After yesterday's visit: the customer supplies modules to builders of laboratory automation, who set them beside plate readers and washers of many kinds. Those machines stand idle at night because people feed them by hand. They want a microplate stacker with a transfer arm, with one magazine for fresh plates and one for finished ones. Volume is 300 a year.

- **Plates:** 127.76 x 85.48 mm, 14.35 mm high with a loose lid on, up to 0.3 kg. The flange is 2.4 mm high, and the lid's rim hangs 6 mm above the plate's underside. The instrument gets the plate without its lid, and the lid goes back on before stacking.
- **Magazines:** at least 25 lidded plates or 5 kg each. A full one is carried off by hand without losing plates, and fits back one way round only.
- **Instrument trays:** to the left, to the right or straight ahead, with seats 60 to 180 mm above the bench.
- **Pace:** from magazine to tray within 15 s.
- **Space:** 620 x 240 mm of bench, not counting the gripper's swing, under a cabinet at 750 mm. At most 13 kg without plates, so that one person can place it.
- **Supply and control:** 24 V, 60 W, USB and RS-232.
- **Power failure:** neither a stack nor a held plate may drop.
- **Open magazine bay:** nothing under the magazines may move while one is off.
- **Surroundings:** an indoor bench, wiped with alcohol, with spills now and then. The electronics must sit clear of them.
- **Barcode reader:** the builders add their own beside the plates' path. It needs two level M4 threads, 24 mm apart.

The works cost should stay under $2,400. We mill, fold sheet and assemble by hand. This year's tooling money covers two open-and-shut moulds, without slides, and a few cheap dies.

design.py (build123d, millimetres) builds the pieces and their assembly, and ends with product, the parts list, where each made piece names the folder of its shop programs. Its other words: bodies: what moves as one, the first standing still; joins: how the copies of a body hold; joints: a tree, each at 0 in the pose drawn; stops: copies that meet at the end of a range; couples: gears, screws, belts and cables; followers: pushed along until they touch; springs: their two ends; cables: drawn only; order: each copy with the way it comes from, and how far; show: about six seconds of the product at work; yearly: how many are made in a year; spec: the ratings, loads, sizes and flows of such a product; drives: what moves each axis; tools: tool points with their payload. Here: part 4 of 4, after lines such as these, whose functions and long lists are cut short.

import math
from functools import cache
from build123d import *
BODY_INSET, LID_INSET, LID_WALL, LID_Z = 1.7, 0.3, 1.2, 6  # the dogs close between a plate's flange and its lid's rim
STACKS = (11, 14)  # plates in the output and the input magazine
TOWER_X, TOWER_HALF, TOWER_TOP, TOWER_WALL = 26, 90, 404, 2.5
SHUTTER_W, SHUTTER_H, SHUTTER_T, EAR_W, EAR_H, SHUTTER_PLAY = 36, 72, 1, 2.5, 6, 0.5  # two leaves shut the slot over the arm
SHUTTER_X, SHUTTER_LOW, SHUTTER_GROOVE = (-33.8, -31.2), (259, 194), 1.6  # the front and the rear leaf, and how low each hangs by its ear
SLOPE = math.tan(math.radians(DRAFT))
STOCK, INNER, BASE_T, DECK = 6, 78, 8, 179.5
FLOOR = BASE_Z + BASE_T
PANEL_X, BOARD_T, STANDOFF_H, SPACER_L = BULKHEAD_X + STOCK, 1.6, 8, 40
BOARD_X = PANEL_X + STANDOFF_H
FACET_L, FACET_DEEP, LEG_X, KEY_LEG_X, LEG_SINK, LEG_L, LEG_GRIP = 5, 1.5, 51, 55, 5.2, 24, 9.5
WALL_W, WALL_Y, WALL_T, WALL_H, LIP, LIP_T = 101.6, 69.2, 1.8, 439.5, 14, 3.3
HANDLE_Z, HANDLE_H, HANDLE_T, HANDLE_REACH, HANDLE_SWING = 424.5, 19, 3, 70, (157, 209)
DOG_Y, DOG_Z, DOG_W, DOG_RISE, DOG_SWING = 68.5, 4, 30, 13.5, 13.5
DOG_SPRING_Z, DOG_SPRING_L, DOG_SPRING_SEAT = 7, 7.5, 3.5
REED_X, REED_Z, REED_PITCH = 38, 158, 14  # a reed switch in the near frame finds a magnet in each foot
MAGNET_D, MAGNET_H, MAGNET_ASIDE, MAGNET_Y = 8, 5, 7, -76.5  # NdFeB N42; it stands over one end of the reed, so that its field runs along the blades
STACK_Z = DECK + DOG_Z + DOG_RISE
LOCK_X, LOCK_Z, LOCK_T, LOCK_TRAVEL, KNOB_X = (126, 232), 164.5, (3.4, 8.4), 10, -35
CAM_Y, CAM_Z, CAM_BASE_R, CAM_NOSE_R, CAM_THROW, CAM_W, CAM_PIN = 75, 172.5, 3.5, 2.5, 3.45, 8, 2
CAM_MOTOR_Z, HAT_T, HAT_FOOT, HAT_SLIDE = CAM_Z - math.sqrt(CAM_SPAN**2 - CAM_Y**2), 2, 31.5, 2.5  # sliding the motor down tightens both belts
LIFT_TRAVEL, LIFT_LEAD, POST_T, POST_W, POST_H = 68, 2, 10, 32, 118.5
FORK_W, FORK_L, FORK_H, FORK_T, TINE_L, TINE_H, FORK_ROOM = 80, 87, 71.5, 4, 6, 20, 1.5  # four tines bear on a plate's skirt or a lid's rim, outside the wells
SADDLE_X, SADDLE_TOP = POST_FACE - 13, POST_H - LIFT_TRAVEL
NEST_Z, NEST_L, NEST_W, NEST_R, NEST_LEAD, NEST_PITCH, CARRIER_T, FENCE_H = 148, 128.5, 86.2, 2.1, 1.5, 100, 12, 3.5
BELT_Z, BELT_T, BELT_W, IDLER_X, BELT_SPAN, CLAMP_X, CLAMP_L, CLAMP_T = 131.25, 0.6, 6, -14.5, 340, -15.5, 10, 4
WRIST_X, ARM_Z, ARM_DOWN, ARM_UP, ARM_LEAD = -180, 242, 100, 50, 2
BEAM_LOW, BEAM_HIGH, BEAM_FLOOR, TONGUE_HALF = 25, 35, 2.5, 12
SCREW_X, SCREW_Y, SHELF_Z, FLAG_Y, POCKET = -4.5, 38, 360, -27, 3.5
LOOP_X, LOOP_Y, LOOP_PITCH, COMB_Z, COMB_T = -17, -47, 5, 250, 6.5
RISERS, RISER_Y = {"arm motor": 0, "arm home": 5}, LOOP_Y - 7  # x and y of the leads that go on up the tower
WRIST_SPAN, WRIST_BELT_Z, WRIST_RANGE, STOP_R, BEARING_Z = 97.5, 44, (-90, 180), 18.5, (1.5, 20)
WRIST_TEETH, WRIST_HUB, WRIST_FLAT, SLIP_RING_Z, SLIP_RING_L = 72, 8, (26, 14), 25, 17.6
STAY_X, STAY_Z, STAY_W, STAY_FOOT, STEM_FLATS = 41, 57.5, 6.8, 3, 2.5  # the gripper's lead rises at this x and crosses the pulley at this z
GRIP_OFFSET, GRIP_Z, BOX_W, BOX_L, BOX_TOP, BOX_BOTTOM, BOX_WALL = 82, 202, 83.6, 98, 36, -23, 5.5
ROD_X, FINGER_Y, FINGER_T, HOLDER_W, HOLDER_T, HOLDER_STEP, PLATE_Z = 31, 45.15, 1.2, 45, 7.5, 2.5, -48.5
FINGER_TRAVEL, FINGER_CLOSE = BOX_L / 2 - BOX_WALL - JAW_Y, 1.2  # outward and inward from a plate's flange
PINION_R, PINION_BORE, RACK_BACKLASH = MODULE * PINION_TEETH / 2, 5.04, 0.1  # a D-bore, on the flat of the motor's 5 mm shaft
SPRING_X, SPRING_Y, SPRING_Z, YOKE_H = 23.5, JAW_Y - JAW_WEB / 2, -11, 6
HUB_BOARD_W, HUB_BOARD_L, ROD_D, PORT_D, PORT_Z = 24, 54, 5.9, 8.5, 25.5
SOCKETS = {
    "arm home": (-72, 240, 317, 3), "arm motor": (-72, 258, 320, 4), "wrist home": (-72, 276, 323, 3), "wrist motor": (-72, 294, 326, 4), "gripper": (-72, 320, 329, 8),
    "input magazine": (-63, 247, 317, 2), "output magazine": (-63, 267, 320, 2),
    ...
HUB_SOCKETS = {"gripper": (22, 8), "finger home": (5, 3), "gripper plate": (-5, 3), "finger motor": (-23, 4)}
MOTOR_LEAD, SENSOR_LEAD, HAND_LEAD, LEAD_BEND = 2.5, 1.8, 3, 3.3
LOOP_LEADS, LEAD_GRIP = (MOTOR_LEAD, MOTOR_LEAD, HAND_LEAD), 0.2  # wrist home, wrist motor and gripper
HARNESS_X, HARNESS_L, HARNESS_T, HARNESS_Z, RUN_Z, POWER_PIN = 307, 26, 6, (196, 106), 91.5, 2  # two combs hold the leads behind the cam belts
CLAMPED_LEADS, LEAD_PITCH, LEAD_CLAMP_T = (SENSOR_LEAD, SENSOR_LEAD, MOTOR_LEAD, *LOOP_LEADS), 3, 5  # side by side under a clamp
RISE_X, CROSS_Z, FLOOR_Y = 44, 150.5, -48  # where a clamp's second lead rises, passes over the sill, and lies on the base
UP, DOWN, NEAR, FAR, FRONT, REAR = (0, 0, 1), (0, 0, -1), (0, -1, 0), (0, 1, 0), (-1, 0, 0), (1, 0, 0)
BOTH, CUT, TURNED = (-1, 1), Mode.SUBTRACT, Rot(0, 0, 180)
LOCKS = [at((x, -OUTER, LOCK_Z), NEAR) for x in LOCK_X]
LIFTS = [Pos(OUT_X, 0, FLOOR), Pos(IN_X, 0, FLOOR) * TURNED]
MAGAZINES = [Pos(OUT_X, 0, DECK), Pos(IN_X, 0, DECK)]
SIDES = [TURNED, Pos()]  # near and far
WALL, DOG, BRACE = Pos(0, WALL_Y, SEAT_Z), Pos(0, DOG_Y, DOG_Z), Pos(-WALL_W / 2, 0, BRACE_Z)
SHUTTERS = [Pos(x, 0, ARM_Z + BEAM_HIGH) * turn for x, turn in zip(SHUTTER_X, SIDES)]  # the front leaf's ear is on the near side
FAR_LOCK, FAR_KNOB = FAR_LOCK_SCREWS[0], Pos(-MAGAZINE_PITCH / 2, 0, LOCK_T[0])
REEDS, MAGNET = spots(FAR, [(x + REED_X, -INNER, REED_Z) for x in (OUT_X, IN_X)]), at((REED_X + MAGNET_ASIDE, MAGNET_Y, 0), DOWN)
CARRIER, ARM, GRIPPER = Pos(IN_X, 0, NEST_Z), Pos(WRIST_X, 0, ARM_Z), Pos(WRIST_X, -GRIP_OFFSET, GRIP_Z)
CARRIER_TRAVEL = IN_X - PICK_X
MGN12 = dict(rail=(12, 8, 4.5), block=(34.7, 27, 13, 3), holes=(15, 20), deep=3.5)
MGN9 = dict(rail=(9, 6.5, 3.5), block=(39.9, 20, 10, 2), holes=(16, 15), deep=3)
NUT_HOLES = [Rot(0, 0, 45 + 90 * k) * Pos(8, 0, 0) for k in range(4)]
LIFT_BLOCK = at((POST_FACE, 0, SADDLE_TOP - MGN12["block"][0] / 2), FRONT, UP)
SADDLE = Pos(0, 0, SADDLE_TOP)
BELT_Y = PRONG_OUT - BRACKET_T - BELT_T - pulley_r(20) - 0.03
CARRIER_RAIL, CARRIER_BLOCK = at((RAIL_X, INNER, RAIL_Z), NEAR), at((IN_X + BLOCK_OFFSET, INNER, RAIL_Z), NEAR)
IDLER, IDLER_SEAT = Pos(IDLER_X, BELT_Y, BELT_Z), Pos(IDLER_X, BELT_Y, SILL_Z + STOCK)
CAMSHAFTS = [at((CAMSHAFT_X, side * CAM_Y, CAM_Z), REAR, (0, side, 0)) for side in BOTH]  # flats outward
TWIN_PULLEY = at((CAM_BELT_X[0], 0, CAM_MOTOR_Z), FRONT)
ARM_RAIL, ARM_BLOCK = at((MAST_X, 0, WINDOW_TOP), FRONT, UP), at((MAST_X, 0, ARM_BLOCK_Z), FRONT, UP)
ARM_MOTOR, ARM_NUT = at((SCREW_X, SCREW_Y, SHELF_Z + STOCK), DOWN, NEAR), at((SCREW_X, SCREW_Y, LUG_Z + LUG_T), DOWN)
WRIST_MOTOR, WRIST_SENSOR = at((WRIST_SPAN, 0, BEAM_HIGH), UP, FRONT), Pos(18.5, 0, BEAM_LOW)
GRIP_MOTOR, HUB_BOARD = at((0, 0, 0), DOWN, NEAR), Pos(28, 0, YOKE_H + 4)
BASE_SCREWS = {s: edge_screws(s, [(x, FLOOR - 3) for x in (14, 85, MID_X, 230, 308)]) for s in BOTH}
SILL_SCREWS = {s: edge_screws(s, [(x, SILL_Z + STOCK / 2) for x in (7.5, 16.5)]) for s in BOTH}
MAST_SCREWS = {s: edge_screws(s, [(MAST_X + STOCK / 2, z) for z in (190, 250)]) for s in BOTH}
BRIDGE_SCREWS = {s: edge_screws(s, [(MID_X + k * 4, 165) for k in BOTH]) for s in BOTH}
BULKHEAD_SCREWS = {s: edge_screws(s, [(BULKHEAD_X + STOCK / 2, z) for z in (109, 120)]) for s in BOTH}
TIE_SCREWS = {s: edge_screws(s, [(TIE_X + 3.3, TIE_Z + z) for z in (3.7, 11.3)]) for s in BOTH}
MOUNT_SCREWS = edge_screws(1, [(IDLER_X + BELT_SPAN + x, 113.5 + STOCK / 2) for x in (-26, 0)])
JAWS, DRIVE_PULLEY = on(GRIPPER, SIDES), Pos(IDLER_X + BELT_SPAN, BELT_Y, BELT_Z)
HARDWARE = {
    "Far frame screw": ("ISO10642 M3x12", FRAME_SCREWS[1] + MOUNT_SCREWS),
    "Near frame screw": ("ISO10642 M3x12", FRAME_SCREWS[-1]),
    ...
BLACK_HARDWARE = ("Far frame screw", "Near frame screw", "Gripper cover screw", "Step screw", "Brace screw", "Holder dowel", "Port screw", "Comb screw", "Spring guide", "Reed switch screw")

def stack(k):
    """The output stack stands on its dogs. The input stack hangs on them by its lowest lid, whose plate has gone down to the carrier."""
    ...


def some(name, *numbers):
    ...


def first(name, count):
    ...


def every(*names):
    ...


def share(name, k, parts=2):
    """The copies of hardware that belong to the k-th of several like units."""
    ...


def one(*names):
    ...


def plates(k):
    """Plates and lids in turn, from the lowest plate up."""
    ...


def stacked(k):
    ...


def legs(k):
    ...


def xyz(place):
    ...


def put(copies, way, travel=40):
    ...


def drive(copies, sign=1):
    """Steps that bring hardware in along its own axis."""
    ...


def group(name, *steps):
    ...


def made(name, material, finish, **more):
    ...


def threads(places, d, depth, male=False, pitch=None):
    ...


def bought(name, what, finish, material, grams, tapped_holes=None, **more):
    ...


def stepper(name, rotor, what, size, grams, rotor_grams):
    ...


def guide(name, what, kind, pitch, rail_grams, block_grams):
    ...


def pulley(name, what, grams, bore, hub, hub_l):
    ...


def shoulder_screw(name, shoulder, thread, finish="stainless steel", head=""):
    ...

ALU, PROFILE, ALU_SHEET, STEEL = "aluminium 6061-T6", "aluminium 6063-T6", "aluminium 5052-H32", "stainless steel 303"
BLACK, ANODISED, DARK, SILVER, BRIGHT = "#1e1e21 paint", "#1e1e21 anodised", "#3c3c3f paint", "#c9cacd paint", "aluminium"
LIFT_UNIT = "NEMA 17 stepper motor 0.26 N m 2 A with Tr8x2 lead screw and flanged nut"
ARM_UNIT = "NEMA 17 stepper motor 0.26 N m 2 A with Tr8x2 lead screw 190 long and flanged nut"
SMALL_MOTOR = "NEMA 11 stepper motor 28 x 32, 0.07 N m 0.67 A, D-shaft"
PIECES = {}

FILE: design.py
for entry in (
    *[made(n, ALU, BRIGHT) for n in ("Base plate", "Tie bar", "Lift post", "Motor stand", "Stop cap", "Lift saddle", "Carrier bracket", "Belt clamp", "Carrier motor mount", "Arm motor shelf",
                                     "Inner spacer", "Outer spacer", "Cam vane", "Wrist vane", "Motor yoke", "Jaw", "Finger holder")],
    *[made(n, ALU, "#333336 anodised") for n in ("Near frame", "Far frame")],
    *[made(n, ALU, ANODISED) for n in ("Sill", "Tower plate", "Deck bridge", "Rear bulkhead", "Output lock", "Input lock", "Carrier", "Magazine foot", "Arm carriage", "Arm beam", "Wrist bracket")],
    *[made(n, PROFILE, "#29292c anodised") for n in ("Magazine wall", "Magazine brace", "Gripper box", "Lift fork")],
    *[made(n, ALU_SHEET, DARK) for n in ("Housing", "Rear panel")],
    *[made(n, ALU_SHEET, ANODISED) for n in ("Board panel", "Handle")],
    made("Gripper cover", ALU_SHEET, BLACK),
    *[made(n, ALU_SHEET, BRIGHT) for n in ("Cam motor bracket", "Wrist motor plate", "Drip hood")],
    *[made(n, STEEL, "stainless steel") for n in ("Camshaft", "Dog", "Wrist shaft", "Guide rod")],
    *[made(n, "stainless steel 304", "stainless steel") for n in ("Finger", "Dog spring", "Finger spring")],
    *[made(n, "brass C360", "brass") for n in ("Dog cam", "Rack", "Pinion")],
    *[made(n, "PC-ABS", SILVER) for n in ("Tower cover", "Arm cover")],
    *[made(n, "FR4", "green plastic") for n in ("Main board", "Gripper board")],
    made("Rear cover", ALU_SHEET, "#dcdcdf paint"),
    *[made(n, "acetal (POM)", "#08080a plastic") for n in ("Guard", "Cable comb", "Arm comb", "Harness comb", "Cable clamp")],
    *[made(n, ALU, ANODISED) for n in ("Far lock", "Dog shroud")],
    made("Shutter", ALU_SHEET, ANODISED),
    *[made(n, "PA12", "#1e1e21 plastic") for n in ("Shutter guide", "Slip ring stay")],
    stepper("Lift", "lead screw", LIFT_UNIT, 17, 170, 85),
    stepper("Arm", "lead screw", ARM_UNIT, 17, 170, 120),
    stepper("Carrier", "rotor", "NEMA 17 stepper motor 42 x 34, 0.26 N m 1.33 A, D-shaft", 17, 170, 55),
    *[stepper(n, "rotor", SMALL_MOTOR, 11, 88, 22) for n in ("Cam", "Wrist", "Gripper")],
    *[bought(f"{n} nut", unit, "brass", "brass C360", 12, threads(NUT_HOLES, 3, 3.5)) for n, unit in (("Lift", LIFT_UNIT), ("Arm", ARM_UNIT))],
    guide("Lift", "MGN12C linear guide, rail 115", MGN12, MGN12["holes"], 75, 34),
    guide("Arm", "MGN12H linear guide, rail 200", MGN12, (20, 20), 130, 54),
    guide("Carrier", "MGN9H linear guide, rail 353", MGN9, MGN9["holes"], 134, 26),
    *[pulley(n, "GT2 pulley, 16 teeth, bore 5", 4, 5, 13, 6) for n in ("Camshaft pulley", "Wrist motor pulley")],
    pulley("Twin pulley", "GT2 double pulley, 16 teeth, bore 5", 5, 5, 13, 6),
    pulley("Carrier pulley", "GT2 pulley, 20 teeth, bore 5", 6, 5, 16, 7.5),
    pulley("Wrist pulley", f"GT2 pulley, {WRIST_TEETH} teeth, bore 12", 42, 12, 22, WRIST_HUB),
    bought("Idler pulley", "GT2 idler pulley on ball bearings, 20 teeth, bore 5", BRIGHT, ALU, 5),
    *[bought(f"{n} belt", f"GT2 toothed belt {length} x 6", "black rubber", "rubber CR", length // 90) for n, length in (("Cam", 188), ("Carrier", 720), ("Wrist", 286))],
    bought("Home sensor", "sealed slotted optical home switch IP67, upright, 5 to 24 V, with lead", "black plastic", "PBT-GF30", 3),
    bought("Vane sensor", "slotted optical home switch, side mount, 5 to 24 V, with lead", "black plastic", "PBT-GF30", 3),
    bought("Plate sensor", "reflective optical sensor M4, 5 to 24 V, with lead", "stainless steel", STEEL, 2, threads([Pos(0, 0, 15)], 4, 15, True)),
    bought("Short buffer", "rubber buffer 8 x 6, M3 stud", "black rubber", "rubber NR", 1, threads([Pos()], 3, 5, True)),
    *[bought(n, f"rubber end cap for a {pin} mm pin, 10 long", "black rubber", "rubber NR", pin / 10) for n, pin in (("Small rubber cap", 4), ("Rubber cap", 6))],
    bought("Rubber foot", "rubber foot 20 x 6, M4 stud", "black rubber", "rubber NR", 5, threads([Pos()], 4, 8, True)),
    bought("Camshaft bush", "wrapped bronze plain bearing ISO 3547, 5 x 7 x 5", "bronze", "sintered bronze", 0.7),
    *[bought(n, f"nylon snap bush {size}", "black plastic", "PA6", 0.3) for n, size in (("Frame cable bush", "8 x 6 x 6"), ("Gripper cable bush", "8.5 x 7.3 x 12.5"))],
    bought("Reed switch", "reed switch 23 x 14 x 6, normally open, 10 W, 10 to 20 AT, with lead", "black plastic", "PBT-GF30", 3),
    *[bought(f"Slip ring {n}", "capsule slip ring 7.9 x 17.6, 8 ways of 1 A, with flats on its stem and AWG 30 leads", "black plastic", "PBT-GF30", grams) for n, grams in (("case", 3), ("core", 1))],
    bought("Finger pad", "self-adhesive rubber pad 10 x 5 x 2.5", "black rubber", "rubber EPDM", 0.2),
    bought("Magazine leg", f"locating pin 3 m6 x {LEG_L} with a cone point", "stainless steel", STEEL, 1.2),
    bought("Wave washer", "wave spring washer 5.3 x 9 x 0.15, 1.1 high when free, 12 N at 0.6", "stainless steel", "stainless spring steel 301", 0.05),
    bought("Jaw bush", "sintered bronze bush 6 x 8 x 20", "bronze", "sintered bronze", 3),
    bought("Spring anchor", "grooved spring anchor pin DIN 1469, 3 x 14", "stainless steel", STEEL, 0.6),
    bought("Gripper board spacer", "spacer 6 x 3.2 x 4", BRIGHT, ALU, 0.2),
    *[bought(n, f"hexagon spacer M3 x {length}, male and female", BRIGHT, ALU, 3, threads([Pos()], 3, 6, True) + threads([Pos(0, 0, length)], 3, 8)) for n, length in (("Board spacer", 40), ("Step spacer", 45), ("Harness spacer", 25))],
    bought("Inlet nut", "panel nut M8 x 1", "nickel", "brass C360", 1, threads([Pos(0, 0, 2)], 8, 2, pitch=1)),
    bought("USB socket", "USB-B panel socket with lead", "black plastic", "PBT-GF30", 9, threads([Pos(k * 14, 0) for k in BOTH], 3, 5)),
    bought("Serial socket", "DE-9 serial panel socket with lead", "nickel", "steel", 9, threads([Pos(k * 12.5, 0) for k in BOTH], 3, 5)),
    bought("Microplate", "96-well microplate, ANSI/SLAS", "#e9e9ee plastic", "PS", 45, prop=True),
    bought("Lidded microplate", "low 96-well microplate, ANSI/SLAS, for a loose lid", "#e9e9ee plastic", "PS", 45),
    bought("Plate lid", "lid of a microplate", "#e9e9ee plastic", "PS", 15),
    *[shoulder_screw(*args) for args in (("Output lock screw", 5, 5), ("Input lock screw", 10, 5), ("Far lock screw", 5, 5), ("Lock stud", 4, 5), ("Lock knob", 4, 3), ("Handle pivot", 4, 4, "blackened steel"))],
    shoulder_screw("Idler axle", 10, 8, head="low-head "),
    {"Power switch": {"bought": "SWITCH rocker", "finish": "#a01820 plastic"}, "Power inlet": {"bought": "JACK 5.5x2.1"}, "Glide washer": {"bought": "NYLON M5"},
     "Board standoff": {"bought": "STANDOFF M3x8"}, "Cover insert": {"bought": "INSERT M3x5"}, "Camshaft clip": {"bought": "DIN6799 4"}, "Wrist clip": {"bought": "DIN6799 10"},
     "Idler washer": {"bought": "ISO7089 M4"}, "Idler nut": {"bought": "ISO4032 M4"}, "Magazine magnet": {"bought": f"MAGNET {MAGNET_D}x{MAGNET_H}"},
     "Keeper washer": {"bought": "ISO7089 M3"}, "Sensor nut": {"bought": "ISO4035 M4"},
     "Wrist bearing outer ring": {"bought": "BEARING 6801"}, "Wrist bearing inner ring": {"bought": "BEARING 6801"}},
    {name: {"bought": size, "finish": "blackened steel" if name in BLACK_HARDWARE else "stainless steel"} for name, (size, _) in HARDWARE.items()},
):
    PIECES |= entry

ENDS, HANDS = ("output", "input"), ("near", "far")
BODIES = {
    "frame": [],
    "carrier": one("Carrier", "Carrier bracket", "Belt clamp", "Carrier block") + every("Carrier block screw", "Tail screw", "Tail dowel", "Clamp screw"),
    "carried plate": plates(1)[:1],
    "carrier rotor": one("Carrier rotor", "Carrier pulley") + some("Pulley set screw", 4),
    "idler": one("Idler pulley"),
    "cam rotor": one("Cam rotor", "Twin pulley") + some("Pulley set screw", 3),
    "near camshaft": one("Camshaft", "Camshaft pulley", "Camshaft clip", "Cam vane", "Pulley set screw", "Cam set screw") + some("Dog cam", 1, 2) + share("Cam pin", 0),
    "far camshaft": [f"{n}-2" for n in ("Camshaft", "Camshaft pulley", "Camshaft clip", "Pulley set screw")] + some("Dog cam", 3, 4) + share("Cam pin", 1),
    "far lock": one("Far lock") + some("Lock knob", 2),
    "arm rotor": one("Arm lead screw"),
    "arm": one("Arm block", "Arm nut", "Arm carriage", "Arm beam", "Arm comb", "Arm cover", "Wrist motor plate", "Wrist stator", "Wrist belt", "Outer spacer", "Slip ring core") + first("Wrist bearing outer ring", 2)
    + one("Slip ring stay", "Stay screw") + first("Keeper washer", 2) + some("Vane sensor", 2) + some("Sensor screw", 13, 14) + some("Small motor screw", 5, 6, 7, 8) + some("Cover insert", 7, 8)
    + every("Carriage screw", "Nut screw", "Tongue screw", "Tongue dowel", "Arm comb screw", "Arm flag", "Motor plate screw", "Keeper screw", "Arm cover screw"),
    "wrist rotor": one("Wrist rotor", "Wrist motor pulley") + some("Pulley set screw", 6),
    "gripper": one("Wrist shaft", "Inner spacer", "Wrist vane", "Wrist pulley", "Wrist clip", "Wrist bracket", "Gripper box", "Gripper cover", "Motor yoke", "Gripper stator", "Gripper board")
    + one("Slip ring case", "Slip ring screw", "Gripper cable bush") + first("Wrist bearing inner ring", 2) + first("Guide rod", 2) + first("Gripper board spacer", 2) + first("Finger spring", 2)
    + some("Pulley set screw", 5) + some("Home sensor", 5) + some("Plate sensor", 2) + some("Sensor nut", 2) + some("Sensor screw", 9, 10) + some("Small motor screw", 9, 10, 11, 12)
    + every("Vane set screw", "Flange screw", "Flange dowel", "Rack backer", "Wrist stop pin", "Neck screw", "Rod screw", "Yoke set screw", "Gripper board screw", "Gripper cover screw"),
    "gripper rotor": one("Gripper rotor", "Pinion"),
    "held plate": one("Microplate"),
}
JOINTS, STOPS, COUPLES, FOLLOWERS, SPRINGS, JOINS = [], [], [], [], [], []


def joint(name, kind, parent, body, place, axis, limits=None, **more):
    JOINTS.append({"name": name, "type": kind, "on": parent, "moves": body, "at": xyz(place), "axis": list(axis), **({"range": list(limits)} if limits else {}), **more})


def stop(name, value, a, b):
    STOPS.append({"joint": name, "at": value, "between": [a, b]})


def join(kind, pairs):
    JOINS.extend([a, b, kind] for a, b in pairs)


# The lift's height at which the tines have raised a skirt or a lid's rim 2 off the dogs; the rest of its travel is reserve
LIFTED = STACK_Z + 2 - (FLOOR + SADDLE_TOP + FORK_H)
LIFTS_UP = {f"{end} lift": LIFTED for end in ENDS}
joint("carrier", "slide", "frame", "carrier", CARRIER_BLOCK, FRONT, (0, CARRIER_TRAVEL), after={"arm lift": 30})
joint("carried plate", "slide", "carrier", "carried plate", CARRIER, UP, (0, LIFT_TRAVEL), comes_out=True)
joint("carrier rotor", "hinge", "frame", "carrier rotor", DRIVE_PULLEY, UP)
joint("idler", "hinge", "frame", "idler", IDLER, UP)
# +90 opens the input dogs and -90 the output dogs, once the lift has taken the stack's weight off them. A plate that is put back needs no cam: it pushes the dogs aside.
joint("dog cams", "hinge", "frame", "near camshaft", CAMSHAFTS[0], REAR, (-90, 90), after=LIFTS_UP)
joint("far camshaft", "hinge", "frame", "far camshaft", CAMSHAFTS[1], REAR)
joint("cam rotor", "hinge", "frame", "cam rotor", TWIN_PULLEY, REAR)
joint("arm lift", "slide", "frame", "arm", ARM_BLOCK, UP, (-ARM_DOWN, ARM_UP))
joint("arm rotor", "hinge", "frame", "arm rotor", ARM_MOTOR, UP)
joint("wrist", "hinge", "arm", "gripper", ARM, UP, WRIST_RANGE)  # the stop pin meets its groove's ends one degree further
joint("wrist rotor", "hinge", "arm", "wrist rotor", ARM * WRIST_MOTOR, UP)
# 0 is on a plate's flange and -0.3 on a lid; empty, the springs close the jaws against the yoke
joint("fingers", "slide", "gripper", "near jaw", GRIPPER, NEAR, (-FINGER_CLOSE, FINGER_TRAVEL))
joint("far finger", "slide", "gripper", "far jaw", GRIPPER, FAR, (-FINGER_CLOSE, FINGER_TRAVEL))
joint("gripper rotor", "hinge", "gripper", "gripper rotor", GRIPPER, UP)
# The fingers' springs pinch the plate between the rubber pads; they let it go by opening
joint("held plate", "slide", "gripper", "held plate", GRIPPER * Pos(0, 0, PLATE_Z), DOWN, (0, 30), loose=True, holds_by=["Finger pad-1", "Microplate-1"])
joint("far lock", "slide", "frame", "far lock", FAR_LOCK, FRONT, (0, LOCK_TRAVEL), holds_by=["Glide washer-3", "Far lock-1"])
for end in (0, LOCK_TRAVEL):
    stop("far lock", end, "Far lock-1", "Far lock screw-1")
for k, leaf in enumerate(("front shutter", "rear shutter")):
    roof = TOWER_TOP - TOWER_WALL - (TOWER_X - SHUTTER_X[k]) * SLOPE
    BODIES[leaf], ends = some("Shutter", k + 1), [round(z - ARM_Z - BEAM_HIGH, 1) for z in (SHUTTER_LOW[k], roof - SHUTTER_H - 0.05)]
    joint(leaf, "slide", "frame", leaf, SHUTTERS[k], UP, ends, after={"arm lift": -ARM_DOWN})
    FOLLOWERS.append({"joint": leaf, "between": [f"Shutter-{k + 1}", "Arm beam-1"], "toward": -1})
    for end, other in zip(ends, one("Shutter guide", "Tower cover")):
        stop(leaf, end, f"Shutter-{k + 1}", other)
stop("carrier", 0, "Carrier-1", "Short buffer-3")
stop("carrier", CARRIER_TRAVEL, "Carrier bracket-1", "Small rubber cap-1")
stop("carried plate", 0, plates(1)[0], "Carrier-1")
stop("arm lift", -ARM_DOWN, "Arm carriage-1", "Rubber cap-1")
stop("arm lift", ARM_UP, "Arm carriage-1", "Rubber cap-2")
COUPLES += [
    # The clamp's grooves lock into one straight run of the belt: 40 mm a turn
    {"follows": "carrier rotor", "drive": "carrier", "ratio": 9, "between": ["Carrier pulley-1", "Belt clamp-1"], "belt": "Carrier belt-1"},
    {"follows": "idler", "drive": "carrier rotor", "between": ["Idler pulley-1", "Carrier pulley-1"], "belt": "Carrier belt-1"},
    {"follows": "cam rotor", "drive": "dog cams", "between": ["Twin pulley-1", "Camshaft pulley-1"], "belt": "Cam belt-1"},
    {"follows": "far camshaft", "drive": "cam rotor", "between": ["Camshaft pulley-2", "Twin pulley-1"], "belt": "Cam belt-2"},
    {"follows": "arm rotor", "drive": "arm lift", "ratio": -360 / ARM_LEAD, "between": ["Arm lead screw-1", "Arm nut-1"], "unit": True},
    {"follows": "wrist rotor", "drive": "wrist", "between": ["Wrist motor pulley-1", "Wrist pulley-1"], "belt": "Wrist belt-1"},
    {"follows": "gripper rotor", "drive": "fingers", "ratio": math.degrees(1 / PINION_R), "between": ["Pinion-1", "Rack-1"]},
    {"follows": "far finger", "drive": "gripper rotor", "ratio": math.radians(PINION_R), "between": ["Rack-2", "Pinion-1"]},
]
FOLLOWERS += [{"joint": "carried plate", "between": [plates(1)[0], "Lift fork-2"], "toward": -1},
              {"joint": "input stack", "between": [stacked(1)[0], plates(1)[0], "Lift fork-2"], "toward": -1},
              {"joint": "output stack", "between": [stacked(0)[0], "Lift fork-1"], "toward": -1}]
for k, (end, hand) in enumerate(zip(ENDS, HANDS)):
    n, magazine, pair = k + 1, f"{end} magazine", (2 * k + 1, 2 * k + 2)
    BODIES[f"{end} lift"] = [f"{name}-{n}" for name in ("Lift fork", "Lift saddle", "Lift nut", "Lift block")] + share("Saddle screw", k) + share("Fork screw", k)
    BODIES[f"{end} lift rotor"] = some("Lift lead screw", n)
    BODIES[f"{end} lock"] = one(f"{end.title()} lock") + one("Lock knob") * (1 - k)
    BODIES[magazine] = ([f"{name}-{n}" for name in ("Magazine foot", "Magazine brace", "Magazine magnet")]
                        + [c for name in ("Magazine wall", "Handle pivot", "Lock stud", "Dog spring", "Dog shroud") for c in some(name, *pair)]
                        + [c for name in ("Wall screw", "Brace screw", "Shroud screw", "Dog pin", "Spring guide") for c in share(name, k)] + legs(k))
    BODIES[f"{end} handle"], BODIES[f"{end} stack"] = some("Handle", n), stacked(k)
    BODIES[f"{hand} jaw"] = ([f"{name}-{n}" for name in ("Jaw", "Rack", "Finger holder", "Finger")] + [c for name in ("Jaw bush", "Spring anchor", "Finger pad") for c in some(name, *pair)]
                             + [c for name in ("Holder screw", "Holder dowel", "Finger screw", "Levelling screw", "Rack screw", "Rack dowel") for c in share(name, k)] + every("Jaw flag") * k)
    joint(f"{end} lift", "slide", "frame", f"{end} lift", LIFTS[k] * LIFT_BLOCK, UP, (0, LIFT_TRAVEL))
    joint(f"{end} lift rotor", "hinge", "frame", f"{end} lift rotor", LIFTS[k], UP)
    joint(f"{end} lock", "slide", "frame", f"{end} lock", LOCKS[k], FRONT, (0, LOCK_TRAVEL), holds_by=[f"Glide washer-{n}", f"{end.title()} lock-1"])
    joint(magazine, "slide", "frame", magazine, MAGAZINES[k], UP, (0, 40), after={f"{end} lock": LOCK_TRAVEL, "far lock": LOCK_TRAVEL}, comes_out=True, holds_by="hand")
    joint(f"{end} handle", "hinge", magazine, f"{end} handle", MAGAZINES[k] * Pos(0, 0, HANDLE_Z), FAR, (0, HANDLE_SWING[k]), holds_by="hand")
    # Plates and lids lie loose on each other; what is still in a magazine moves as one
    joint(f"{end} stack", "slide", magazine, f"{end} stack", stack(k)[0], UP, (0, WALL_H), comes_out=True)
    stop(f"{end} lift", 0, f"Lift saddle-{n}", f"Short buffer-{n}")
    stop(f"{end} lift", LIFT_TRAVEL, f"Lift block-{n}", "Stop cap-1")
    stop(f"{end} lock", 0, f"{end.title()} lock-1", f"Lock dowel-{n}")
    stop(f"{end} lock", LOCK_TRAVEL, f"{end.title()} lock-1", f"Lock dowel-{n}")
    stop(magazine, 0, f"Magazine foot-{n}", "Near frame-1")
    stop(f"{end} handle", 0, f"Handle-{n}", f"Magazine brace-{n}")
    stop(f"{end} stack", 0, stacked(k)[0], f"Dog-{pair[0]}")
    stop(("fingers", "far finger")[k], FINGER_TRAVEL, f"Jaw-{n}", "Gripper box-1")
    stop(("fingers", "far finger")[k], -FINGER_CLOSE, f"Jaw-{n}", "Motor yoke-1")
    COUPLES.append({"follows": f"{end} lift rotor", "drive": f"{end} lift", "ratio": -360 / LIFT_LEAD, "between": [f"Lift lead screw-{n}", f"Lift nut-{n}"], "unit": True})
    SPRINGS.append({"copy": f"Finger spring-{n}", **{tip: [f"{h} jaw", xyz(GRIPPER * Pos(BOTH[k] * SPRING_X, s * (SPRING_Y - 1), SPRING_Z))] for tip, h, s in zip(("from", "to"), HANDS, BOTH)}})
    join("rests", zip(stacked(k)[1:], stacked(k)))
    join("press", [(c, f"Magazine foot-{n}") for c in share("Dog pin", k) + share("Spring guide", k) + legs(k)])
    join("press", [(c, f"Jaw-{n}") for c in some("Jaw bush", *pair) + some("Spring anchor", *pair) + share("Holder dowel", k) + share("Rack dowel", k) + every("Jaw flag") * k])
    join("press", [(c, f"Camshaft-{n}") for c in share("Cam pin", k)])
    join("glue", [*[(c, f"Finger-{n}") for c in some("Finger pad", *pair)], (f"Magazine magnet-{n}", f"Magazine foot-{n}")])
    for j, side in enumerate(HANDS):
        dog, pivot = f"{end} {side} dog", MAGAZINES[k] * SIDES[j] * DOG
        BODIES[dog] = some("Dog", pair[j])
        joint(dog, "hinge", magazine, dog, pivot, (-BOTH[j], 0, 0), (0, DOG_SWING), after={f"{end} lift": LIFTED})
        stop(dog, 0, f"Dog-{pair[j]}", f"Dog shroud-{pair[j]}")
        FOLLOWERS.append({"joint": dog, "between": [f"Dog-{pair[j]}", f"Dog cam-{2 * j + n}", *plates(1)[:k]], "toward": -1})
        SPRINGS.append({"copy": f"Dog spring-{pair[j]}", "from": [dog, xyz(pivot * Pos(0, DOG_SPRING_SEAT, DOG_SPRING_Z))],
                        "to": [magazine, xyz(pivot * Pos(0, DOG_SPRING_SEAT + DOG_SPRING_L, DOG_SPRING_Z))]})
join("press", [*[(c, "Base plate-1") for c in every("Frame dowel", "Lift dowel")], *[(c, "Near frame-1") for c in every("Lock dowel")], *[(c, "Board panel-1") for c in first("Board standoff", 5)],
               *zip(first("Camshaft bush", 4), 2 * one("Tower plate") + 2 * one("Rear bulkhead")), *zip(first("Cover insert", 8), 6 * one("Tower cover") + 2 * one("Arm cover")),
               one("Arm flag", "Arm carriage"), one("Wrist stop pin", "Wrist bracket"), one("Flange dowel", "Wrist shaft")])
for pins, seat in (("Tail dowel", "Carrier bracket"), ("Shelf dowel", "Arm motor shelf"), ("Tongue dowel", "Arm beam"), ("Rack backer", "Motor yoke")):
    join("press", [(c, f"{seat}-1") for c in every(pins)])
for pin, seat, cap in zip(every("Carrier stop pin", "Lower stop pin", "Upper stop pin"), one("Sill", "Tower plate", "Arm motor shelf"), one("Small rubber cap") + first("Rubber cap", 2)):
    join("press", [(pin, seat), (cap, pin)])
join("snap", [one("Power switch", "Rear panel"), one("Frame cable bush", "Near frame"), one("Gripper cable bush", "Gripper box")])
join("glue", [one("Pinion", "Gripper rotor"), one("Shutter guide", "Tower cover")])


def frame_screws(hand, *members):
    """The screws that hold these cross members to one frame."""
    side = BOTH[HANDS.index(hand)]
    places = HARDWARE[f"{hand.title()} frame screw"][1]
    wanted = [p for member in members for p in (member[side] if isinstance(member, dict) else member)]
    return drive(some(f"{hand.title()} frame screw", *[n + 1 for n, p in enumerate(places) if any(p is q for q in wanted)]))


def sensor(name, number, screws, way):
    return [put(some(name, number), way, 20), *drive(some("Sensor screw", 2 * screws - 1, 2 * screws))]


def lift_motor(k):
    n = k + 1
    return [group(f"lift motor {n}", {"put": some("Motor stand", n)}, put([f"Lift {name}-{n}" for name in ("stator", "lead screw", "nut")], DOWN, 130),
                  put(some("Drip hood", 2 * k + 1), (FRONT, REAR)[k]), put(some("Drip hood", 2 * k + 2), (REAR, FRONT)[k]), *drive(share("Lift motor screw", k))),
            put([f"@lift motor {n}"], UP), *drive(share("Stand screw", k)), *sensor("Home sensor", n, n, UP), put(some("Short buffer", n), UP, 12)]


def lift_guide(k):
    n, way = k + 1, (FRONT, REAR)[k]
    return [put([f"Lift rail-{n}", f"Lift block-{n}"], way), *drive(share("Lift rail screw", k)), put(some("Lift saddle", n), way), *drive(share("Saddle screw", k))]


def camshaft(k):
    n = k + 1
    return group(f"camshaft {n}", {"put": some("Camshaft", n)}, put(some("Dog cam", 2 * k + 1), FRONT, 80), put(some("Dog cam", 2 * k + 2), REAR, 110), *drive(share("Cam pin", k)))


def jaw(k):
    n, out, pair = k + 1, (0, BOTH[k], 0), (2 * k + 1, 2 * k + 2)
    return [group(f"jaw {n}", {"put": some("Jaw", n)}, put(some("Jaw bush", *pair), (0, -BOTH[k], 0), 25), put(some("Spring anchor", *pair), DOWN, 10),
                  *drive(share("Holder dowel", k) + share("Rack dowel", k) + every("Jaw flag") * k)),
            put([f"@jaw {n}"], out, 45), put(some("Rack", n), DOWN, 15), *drive(share("Rack screw", k))]


def finger(k):
    out = (0, BOTH[k], 0)
    return [put(some("Finger holder", k + 1), out, 15), *drive(share("Holder screw", k)),
            group(f"finger {k + 1}", {"put": some("Finger", k + 1)}, put(some("Finger pad", 2 * k + 1, 2 * k + 2), (0, -BOTH[k], 0), 10)),
            put([f"@finger {k + 1}"], out, 15), *drive(share("Finger screw", k) + share("Levelling screw", k))]


def magazine(k):
    n, pair = k + 1, (2 * k + 1, 2 * k + 2)
    dogs = [step for m in pair for step in (group(f"dog {m}", {"put": some("Dog", m)}, put(some("Dog spring", m), (0, BOTH[(m - 1) % 2], 0), 10)), put([f"@dog {m}"], DOWN, 25),
                                            put(some("Dog pin", m), REAR, 90))]
    return [group(f"magazine {n}", {"put": some("Magazine foot", n)}, put(legs(k), DOWN, 25), put(some("Magazine magnet", n), DOWN, 10), *dogs,
                  *drive(share("Spring guide", k)), put(some("Dog shroud", *pair), DOWN, 20), *drive(share("Shroud screw", k)),
                  put(some("Lock stud", pair[0]), NEAR, 12), put(some("Lock stud", pair[1]), FAR, 12),
                  put(some("Magazine wall", *pair), UP), *drive(share("Wall screw", k)), put(some("Magazine brace", n), FRONT), *drive(share("Brace screw", k)), put(some("Handle", n), UP, 60),
                  put(some("Handle pivot", pair[0]), NEAR, 15), put(some("Handle pivot", pair[1]), FAR, 15)),
            put([f"@magazine {n}"], UP, 470) | {"aside": dict.fromkeys(BODIES[f"{ENDS[k]} lock"] + BODIES["far lock"], [-LOCK_TRAVEL, 0, 0])}]


def lock(k):
    name = f"{ENDS[k].title()} lock"
    return [put(one(name), NEAR, 25), put(some("Glide washer", k + 1), NEAR, 10), put(some("Wave washer", k + 1), NEAR, 10), put(one(f"{name} screw"), NEAR, 25)]


def wrist_bearing(n):
    return put([f"Wrist bearing {ring} ring-{n}" for ring in ("outer", "inner")], UP, 30)


CHASSIS = [
    {"put": one("Base plate")}, *drive(every("Frame dowel", "Lift dowel")), *lift_motor(0), *lift_motor(1), put(some("Cable clamp", 6), UP, 15), *drive(every("Cable clamp screw")[-2:]),
    group("lift guides", {"put": one("Lift post")}, *lift_guide(0), *lift_guide(1), put(one("Stop cap"), UP), *drive(every("Cap screw"))),
    put(["@lift guides"], UP, 130), *drive(every("Post screw")), put(first("Lift fork", 2), UP, 80), *drive(every("Fork screw")),
    group("far side", {"put": one("Far frame")}, put(some("Guard", 2), FAR), *drive(share("Guard screw", 1)), put(one("Carrier rail", "Carrier block"), NEAR),
          *drive(every("Carrier rail screw")[:-1]), drive(every("Carrier rail screw")[-1:])[0] | {"aside": {"Carrier block-1": [-40, 0, 0]}},
          group("carrier bracket", {"put": one("Carrier bracket")}, *drive(every("Tail dowel"))), put(["@carrier bracket"], NEAR), *drive(every("Carrier block screw"))),
    put(["@far side"], FAR), *frame_screws("far", BASE_SCREWS),
    group("sill", {"put": one("Sill")}, *drive(every("Carrier stop pin")), put(one("Small rubber cap"), UP, 12), put(one("Idler washer"), UP),
          put(one("Idler pulley"), UP), put(one("Idler nut"), DOWN, 10), put(one("Idler axle"), UP)),
    put(["@sill"], FRONT), *frame_screws("far", SILL_SCREWS), {"put": one("Carrier"), "path": [[0, -7, 0], [0, 0, 40]]}, *drive(every("Tail screw")),
    group("tower", {"put": one("Tower plate")}, put(some("Camshaft bush", 1, 2), FRONT, 12), put(one("Arm rail", "Arm block"), FRONT), *drive(every("Arm rail screw")), *sensor("Home sensor", 4, 4, FRONT),
          put(one("Cable comb"), FRONT), *drive(every("Comb screw")), *drive(every("Lower stop pin")), put(some("Rubber cap", 1), FRONT, 12), *drive(every("Tower back screw"))),
    put(["@tower"], NEAR, 200), *frame_screws("far", MAST_SCREWS),
    camshaft(1), {"put": ["@camshaft 2"], "path": [[10, 0, 0], [0, -20, 0], [0, 0, 250]]}, put(one("Deck bridge"), NEAR, 170), *frame_screws("far", BRIDGE_SCREWS),
    camshaft(0), {"put": ["@camshaft 1"], "path": [[10, 0, 0], [0, -40, 0]]},
    *[{"put": some("Camshaft clip", n + 1), "path": [[0, -side * 12, 0], [-40, 0, 0]]} for n, side in enumerate(BOTH)],
    group("bulkhead", {"put": one("Rear bulkhead")}, put(some("Camshaft bush", 3, 4), REAR, 12), *sensor("Home sensor", 3, 3, FRONT), put(some("Short buffer", 3), FRONT, 12)),
    put(["@bulkhead"], REAR, 100), *frame_screws("far", BULKHEAD_SCREWS),
    group("carrier motor", {"put": one("Carrier motor mount")}, put(one("Carrier stator", "Carrier rotor"), DOWN), *drive(some("Motor screw", 1, 2, 3, 4)), put(one("Carrier pulley"), UP),
          *drive(some("Pulley set screw", 4))),
    put(["@carrier motor"], REAR, 60), *frame_screws("far", MOUNT_SCREWS), {"put": one("Carrier belt"), "in_place": "wound"}, put(one("Belt clamp"), NEAR, 4), *drive(every("Clamp screw")),
    # The idler is now pulled forward with 20 N and its axle tightened; a key reaches it through the tower's window in the finished machine too
    put(one("Cam vane"), REAR), *drive(every("Cam set screw")), *sensor("Vane sensor", 1, 6, FAR), put(first("Camshaft pulley", 2), REAR, 30), *drive(some("Pulley set screw", 1, 2)),
    group("cam motor", {"put": one("Cam motor bracket")}, put(one("Cam stator", "Cam rotor"), REAR), *drive(share("Small motor screw", 0, 3)), put(one("Twin pulley"), FRONT),
          *drive(some("Pulley set screw", 3))),
    put(["@cam motor"], REAR, 80), *[{"put": some("Cam belt", n), "in_place": "wound"} for n in (1, 2)], *drive(every("Cam bracket screw")),
    put(one("Tie bar"), REAR), *frame_screws("far", TIE_SCREWS),
    group("near side", {"put": one("Near frame")}, *drive(every("Lock dowel")), put(one("Frame cable bush"), NEAR, 12), put(some("Plate sensor", 1), NEAR, 25), put(some("Sensor nut", 1), FAR, 10),
          put(first("Reed switch", 2), FAR, 15), *drive(every("Reed switch screw")), put(first("Cable clamp", 5), FAR, 15), *drive(every("Cable clamp screw")[:-2]),
          put(some("Guard", 1), NEAR), *drive(share("Guard screw", 0))),
    put(["@near side"], NEAR), *drive(every("Near frame screw")), put(first("Harness spacer", 4), REAR, 15), put(some("Harness comb", 1), REAR),
    {"put": some("Harness comb", 2), "path": [[1, 0, 0], [0, 0, -15], [60, 0, 0]]}, *drive(every("Harness screw")),
]
HAND = group(
    "gripper", {"put": one("Motor yoke")}, *drive(every("Rack backer")), group("finger motor", {"put": one("Gripper stator", "Gripper rotor")}, put(one("Pinion"), DOWN, 15)),
    put(["@finger motor"], UP), *drive(share("Small motor screw", 2, 3)), put(some("Plate sensor", 2), UP, 20),
    put(some("Sensor nut", 2), UP, 40), *sensor("Home sensor", 5, 5, UP), put(first("Guide rod", 2), FAR, 70), *drive(every("Yoke set screw")),
    put(first("Gripper board spacer", 2), UP, 10), put(one("Gripper board"), UP), *drive(every("Gripper board screw")), *jaw(0), *jaw(1), put(first("Finger spring", 2), DOWN, 15),
    put(one("Gripper box"), FRONT, 100), *drive(every("Rod screw")), put(one("Gripper cable bush"), FAR, 20), *finger(0), *finger(1))
BOOM = group(
    "arm", {"put": one("Arm beam")}, wrist_bearing(1), put(one("Outer spacer"), UP, 30), put(one("Inner spacer"), UP, 30), wrist_bearing(2), put(first("Keeper washer", 2), UP, 10),
    *drive(every("Keeper screw", "Tongue dowel")), group("wrist shaft", {"put": one("Wrist shaft")}, *drive(every("Flange dowel"))), put(["@wrist shaft"], DOWN, 60),
    put(one("Wrist vane"), UP), *drive(every("Vane set screw")), *sensor("Vane sensor", 2, 7, UP), put(one("Wrist pulley"), UP),
    *drive(some("Pulley set screw", 5)), put(one("Wrist clip"), FRONT, 25),
    group("wrist motor", {"put": one("Wrist motor plate")}, put(one("Wrist stator", "Wrist rotor"), DOWN), *drive(share("Small motor screw", 1, 3)), put(one("Wrist motor pulley"), UP),
          *drive(some("Pulley set screw", 6))),
    put(["@wrist motor"], UP), *drive(every("Motor plate screw")), {"put": one("Wrist belt"), "in_place": "wound"},
    group("wrist bracket", {"put": one("Wrist bracket")}, *drive(every("Wrist stop pin"))), put(["@wrist bracket"], DOWN, 20), *drive(every("Flange screw")),
    put(one("Slip ring case", "Slip ring core"), UP), *drive(every("Slip ring screw")), put(one("Slip ring stay"), UP), *drive(every("Stay screw")),
    HAND, put(["@gripper"], NEAR, 30), *drive(every("Neck screw")),
    put(one("Gripper cover"), DOWN, 70), *drive(every("Gripper cover screw")),  # after the slip ring's lead is plugged in
    put(one("Arm comb"), UP, 20), *drive(every("Arm comb screw")), group("carriage", {"put": one("Arm carriage")}, *drive(every("Arm flag"))), put(["@carriage"], REAR), *drive(every("Tongue screw")))

ORDER = [
    *CHASSIS, BOOM, put(["@arm"], FRONT, 60), *drive(every("Carriage screw")),
    group("arm motor", {"put": one("Arm motor shelf")}, *drive(every("Upper stop pin")), put(some("Rubber cap", 2), DOWN, 12), put(one("Arm stator", "Arm lead screw", "Arm nut"), UP, 200),
          *drive(share("Motor screw", 1))),
    put(["@arm motor"], UP, 240), *drive(every("Shelf dowel")), *drive(every("Shelf screw")),
    *[{"put": share("Nut screw", k), "path": [[0, 0, -20], [0, side * 3, 0], [-60, 0, 0]]} for k, side in enumerate(BOTH)],
    group("arm cover", {"put": one("Arm cover")}, put(some("Cover insert", 7, 8), DOWN, 12)), put(["@arm cover"], UP, 70), *drive(every("Arm cover screw")),
    group("controller", {"put": one("Board panel")}, put(first("Board standoff", 5), REAR, 15), put(one("Main board"), REAR), *drive(every("Board screw")), put(one("Board spacer"), REAR, 15)),
    put(["@controller"], REAR, 80), *drive(every("Panel screw")), put(one("Step spacer"), UP, 15), put(one("Housing"), DOWN, 130), put(first("Rubber foot", 4), DOWN, 15),
    group("rear panel", {"put": one("Rear panel")}, put(one("Power switch", "Power inlet"), REAR, 25), put(one("Inlet nut", "USB socket", "Serial socket"), FRONT, 20), *drive(every("Port screw"))),
    put(["@rear panel"], REAR, 60), *drive(every("Rear panel screw")),
    group("tower cover", {"put": one("Tower cover")}, put(first("Cover insert", 6), REAR, 15),
          group("shutters", {"put": one("Shutter guide")}, put(first("Shutter", 2), UP, 130)), put(["@shutters"], REAR, 70)),
    put(["@tower cover"], UP, 280), *drive(every("Tower cover screw")),
    put(one("Rear cover"), REAR, 80), *drive(every("Step screw", "Rear cover screw")), *lock(0), put(one("Lock knob"), NEAR, 12), *lock(1),
    *[put(copies, FAR, 20) for copies in (one("Far lock"), some("Glide washer", 3, 4), some("Wave washer", 3, 4), first("Far lock screw", 2), some("Lock knob", 2))],
    put(plates(1)[:1], UP, 60), *magazine(0), *magazine(1),
    *[step for k in (0, 1) for step in (group(f"stack {k + 1}", {"put": stacked(k)[:1]}, *[put([plate], UP, 10) for plate in stacked(k)[1:]]), put([f"@stack {k + 1}"], UP, 450))],
    put(one("Microplate"), FRONT, 120),
]


def cable(d, *legs, finish="black rubber"):
    """A lead along straight runs with round corners; each leg is a body, its place and its corners, and between legs the lead hangs free."""
    through = []
    for body, home, corners in legs:
        points = [(home * Pos(*p)).position for p in corners]
        ways = [(b - a).normalized() for a, b in zip(points, points[1:])]
        marks = [(points[0], ways[0])]
        for p, a, b in zip(points[1:], ways, ways[1:]):
            back = LEAD_BEND * d * math.tan(math.radians(a.get_angle(b)) / 2)
            marks += [(p - a * back, a), (p + b * back, b)]
        through += [[body, [round(v, 2) for v in p], [round(v, 3) for v in way]] for p, way in [*marks, (points[-1], ways[-1])]]
    return {"d": d, "finish": finish, "through": through}


def from_board(socket, down_to, *corners, pin=0):
    y, z, lane, _ = SOCKETS[socket]
    return "frame", Pos(), [(BOARD_X + BOARD_T + 1, y + pin, z), (lane, y + pin, z), (lane, y + pin, down_to), *corners]


def on_frame(d):
    return d / 2 - INNER


def to_tower(socket, *corners):
    """Clamped to the near frame: along it, up behind the sill and under the tower plate, the five leads side by side."""
    y, _, lane, _ = SOCKETS[socket]
    step = lane - SOCKETS["arm home"][2]
    flat, low, high = on_frame(CLAMPED_LEADS[1 + step // LEAD_PITCH]), RUN_Z - step, CROSS_Z - step
    return from_board(socket, low, (295, y, low), (265, flat, low), (RISE_X - step, flat, low), (RISE_X - step, flat, high), (9 - step, flat, high), (9 - step, flat, 188), *corners)


def to_riser(socket, up_to, *corners):
    return to_tower(socket, (RISERS[socket], RISER_Y, 228), (RISERS[socket], RISER_Y, up_to), *corners)


def to_reed(k, low, *corners):
    x, y = REEDS[k].position.X, on_frame(SENSOR_LEAD)
    return from_board(f"{ENDS[k]} magazine", low, *corners, (x, y, low), (x, y, REED_Z - 3.5))


def to_base(socket, low, *corners):
    """Forward under the overhang, and down to the base."""
    y, _, lane, _ = SOCKETS[socket]
    return from_board(socket, 96, (lane - 12, y, 72), (lane - 12, y, low), *corners)


def on_base(k, to_x):
    """The way of the k-th lead under the base's clamp."""
    return [(x, FLOOR_Y - (k - 1) * LEAD_PITCH, FLOOR + CLAMPED_LEADS[k] / 2) for x in (255, to_x)]


def to_arm(socket, k, low, *corners):
    """Through the comb, over the rolling loop and along the arm's tongue."""
    y, x = LOOP_Y - k * LOOP_PITCH, LOOP_X - WRIST_X
    return (to_tower(socket, (-k * LEAD_PITCH, y, 210), (LOOP_X, y, 232), (LOOP_X, y, 305)),
            ("arm", ARM, [(x, k * LOOP_PITCH, 63), (x, k * LOOP_PITCH, low), *corners]))


def to_hub(socket, *corners):
    x, y, z = HUB_BOARD.position.X, HUB_SOCKETS[socket][0], HUB_BOARD.position.Z + BOARD_T + 1
    return [*corners, (x, y, corners[-1][2]), (x, y, z)]


# On the board a step-down converter gives 5 V 0.5 A for the nine optical sensors, and a regulator 3.3 V 0.2 A for the controller and the serial port.
# The 5 V leaves the board through two resettable fuses: 0.2 A to the gripper and its slip ring, 0.35 A to the other seven sensors.
# Seven chopper drivers feed the steppers. Their shunts cap the current of a phase, whatever the controller asks: lifts 1.13 A (147 N), arm 0.68 A (89 N),
# carrier 1.3 A, NEMA 11 0.67 A; half that at rest, but for the fingers, whose motor holds them open or adds to their springs.
# The controller sets each driver's current over a serial line and stops at its stall signal, for which the drivers run in their quiet mode.
# The two magazines' reed switches lie in series in the enable line of the lifts', the carrier's and the cams' drivers, which are off while either magazine is.
# Each motor has the lead of its name, and each sensor an input of its own.
# The supply itself and the leads' plugs are not drawn, and each lead of several cores is one cable
# The gripper's lead, eight fine cores, carries its motor and two sensors through a slip ring in the wrist to the gripper board.
# Its plug there, a PicoBlade 12 x 4 x 3.2, goes lengthwise through the shaft's 7 mm bore and the bush. The machine has no brake, encoder or fan; its stop button sits in the supply's lead.
CABLES = [
    cable(SENSOR_LEAD, ("frame", Pos(), [(310, 9.5, 28), (297, 9.5, 28), (297, -22, 22.5), (305.9, -22, 22.5)]), finish="red plastic"),
    cable(SENSOR_LEAD, from_board("power", 96, (297, -22, 75), (297, -22, 29.5), (305.9, -22, 29.5), pin=-POWER_PIN), finish="red plastic"),
    cable(SENSOR_LEAD, from_board("power", 96, (301, -19, 75), (301, -19, 44), (301, 6.5, 44), (301, 6.5, 28), (310, 6.5, 28), pin=POWER_PIN)),
    cable(MOTOR_LEAD, from_board("serial", 96, (298, 10, 80), (298, 10, 58), (309.5, 10, 58)), finish="grey plastic"),
    cable(MOTOR_LEAD, from_board("USB", 96, (294, 30, 78), (292, 45, 60), (292, 45, 32), (303.5, 45, 32)), finish="grey plastic"),
    cable(MOTOR_LEAD, to_base("output motor", 25, (285, -34, 25), (268, -54, 21), *on_base(3, 52), (52, 0, 20.5), (62.85, 0, 20.5))),
    cable(MOTOR_LEAD, to_base("input motor", 20.5, (280, -28, 20.5), (258, 0, 20.5), (240.15, 0, 20.5))),
    cable(MOTOR_LEAD, from_board("cam motor", CAM_MOTOR_Z, (339.5, -34, CAM_MOTOR_Z), (339.5, -18, CAM_MOTOR_Z))),
    cable(MOTOR_LEAD, from_board("carrier motor", 84, (IDLER_X + BELT_SPAN, BELT_Y - 25.15, 84))),
    cable(MOTOR_LEAD, to_riser("arm motor", 395.5, (SCREW_X, -5, 395.5), (SCREW_X, SCREW_Y - 25.15, 395.5))),
    cable(SENSOR_LEAD, to_base("output home", 16.4, (285, -54, 16.4), *on_base(1, 132.5), (132.5, -14.5, 17.5))),
    cable(SENSOR_LEAD, to_base("input home", 19.5, (290, -45, 16.4), *on_base(0, 190), (190, 10.5, 17.5), (183.2, 10.5, 17.5))),
    cable(SENSOR_LEAD, from_board("cam home", 196, (283.9, -54, 196), (283.9, -54, CAM_Z + 12.7))),
    cable(SENSOR_LEAD, from_board("carrier home", 122, (290, -54, 122), (290, -28, 122), (273.8, -28, 122), (273.8, 0, 122), (273.8, 0, 138))),
    cable(SENSOR_LEAD, from_board("carrier plate", 97, (275, -54, 97), (247, -68, 104), (247, -71, 120), (247, -71, 137.5), (247, -101.5, 137.5), (232, -101.5, 150), (232, -91, 150))),
    cable(SENSOR_LEAD, to_reed(0, RUN_Z + LEAD_PITCH, (285, -63, RUN_Z + LEAD_PITCH), (250, on_frame(SENSOR_LEAD), RUN_Z + LEAD_PITCH))),
    cable(SENSOR_LEAD, to_reed(1, 97, (290, -63, 97))),
    cable(SENSOR_LEAD, to_riser("arm home", 330, (16.2, -50, 348), (16.2, FLAG_Y - 12.7, 348))),
    cable(LOOP_LEADS[0], *to_arm("wrist home", -1, 14, (140, -5, 14), (112, 17.5, 14), (62, 17.5, 14), (46, 9, 27), (34.5, 9, 27))),
    cable(LOOP_LEADS[1], *to_arm("wrist motor", 0, 7.5, (WRIST_SPAN + 18, 0, 7.5))),
    # The gripper's lead rises inside the wrist belt's loop, so that the belt comes off without it
    cable(LOOP_LEADS[2], *to_arm("gripper", 1, 22, (132, 5, 22), (114, 17.3, 22), (78, 17.3, 22), (62, 17.3, 33), (STAY_X, 0, 33), (STAY_X, 0, STAY_Z), (0, 0, STAY_Z),
                                 (0, 0, SLIP_RING_Z + SLIP_RING_L + 3.5))),
    cable(HAND_LEAD, ("gripper", GRIPPER, to_hub("gripper", (0, GRIP_OFFSET, ARM_Z + SLIP_RING_Z - GRIP_Z), (0, GRIP_OFFSET, PORT_Z), (0, 22, PORT_Z)))),
    cable(MOTOR_LEAD, ("gripper", GRIPPER, to_hub("finger motor", (0, -18, 27.5), (0, -28, 27.5)))),
    cable(SENSOR_LEAD, ("gripper", GRIPPER, to_hub("finger home", (-27, 6, 8), (-27, -2, 8), (-27, -2, 22), (-27, 17, 22), (28, 17.5, 22)))),
    cable(SENSOR_LEAD, ("gripper", GRIPPER, to_hub("gripper plate", (-18.2, -10, 10), (-18.2, -10, 21.5), (-18.2, -23, 21.5), (28, -18, 21.5)))),
]


def motor(name, stator, rotor, rated, peak, speed):
    return {"joint": name, "by": [stator, rotor], "rated": rated, "peak": peak, "speed": speed}


# The lift's height at which the dogs face the gap between the lowest plate and its lid, with the lid's rim 1 over their tips
PARTING = STACK_Z - LID_Z + 1 - (FLOOR + SADDLE_TOP + FORK_H)

product = {
    "name": "Microplate stacker with transfer arm",
    "yearly": 300,
    "pieces": PIECES,
    "bodies": BODIES,
    "joins": JOINS,
    "joints": JOINTS,
    "stops": STOPS,
    "couples": COUPLES,
    "followers": FOLLOWERS,
    "springs": SPRINGS,
    "drives": [
        *[motor(f"{end} lift", f"Lift stator-{k + 1}", f"Lift lead screw-{k + 1}", 100, 147, 40) for k, end in enumerate(ENDS)],
        motor("dog cams", "Cam stator-1", "Cam rotor-1", 0.049, 0.07, 450),
        motor("carrier", "Carrier stator-1", "Carrier rotor-1", 28, 40, 300),
        motor("arm lift", "Arm stator-1", "Arm lead screw-1", 70, 89, 40),
        motor("wrist", "Wrist stator-1", "Wrist rotor-1", 0.21, 0.3, 180),
        motor("fingers", "Gripper stator-1", "Gripper rotor-1", 10.9, 15.5, 20),
    ],
    "tools": [{"on": "Finger-1", "at": xyz(GRIPPER * Pos(0, 0, PLATE_Z)), "payload_kg": 0.3},
              *[{"on": f"Lift fork-{k + 1}", "at": xyz(LIFTS[k] * SADDLE * Pos(0, 0, FORK_H)), "payload_kg": 5} for k in (0, 1)]],
    "cables": CABLES,
    "order": ORDER,
    # The input lift takes the stack off the dogs, which then close under the lowest lid; its plate goes down bare and out on the carrier.
    # The next drop brings that lid with the next plate on it: the pads pick the plate off by its flange, and then the lid by its wall.
    "show": [
        {"move": {"input lift": PARTING, "output lift": LIFTED, "arm lift": 30, "wrist": 90}, "seconds": 1.7},
        {"move": {"dog cams": 90}, "seconds": 0.3},
        {"move": {"input lift": LIFTED}, "seconds": 0.3},
        {"move": {"input lift": PARTING}, "seconds": 0.3},
        {"move": {"dog cams": 0}, "seconds": 0.3},
        {"move": {"input lift": 0, "output lift": 0}, "seconds": 1.7},
        {"move": {"carrier": CARRIER_TRAVEL - NEST_PITCH}, "seconds": 0.8},
        {"move": {"arm lift": -5.5}, "seconds": 1.0},
        {"move": {"fingers": FINGER_TRAVEL}, "seconds": 0.3},
        {"move": {"fingers": 0}, "seconds": 0.3},
        {"move": {"arm lift": 30}, "seconds": 1.0},
        {"move": {"carrier": CARRIER_TRAVEL, "wrist": -30}, "seconds": 0.7},
    ],
    "spec": {"size": [558, None, 639], "grams": 11300 + 60 * sum(STACKS), "volts": 24, "watts": 60},
}
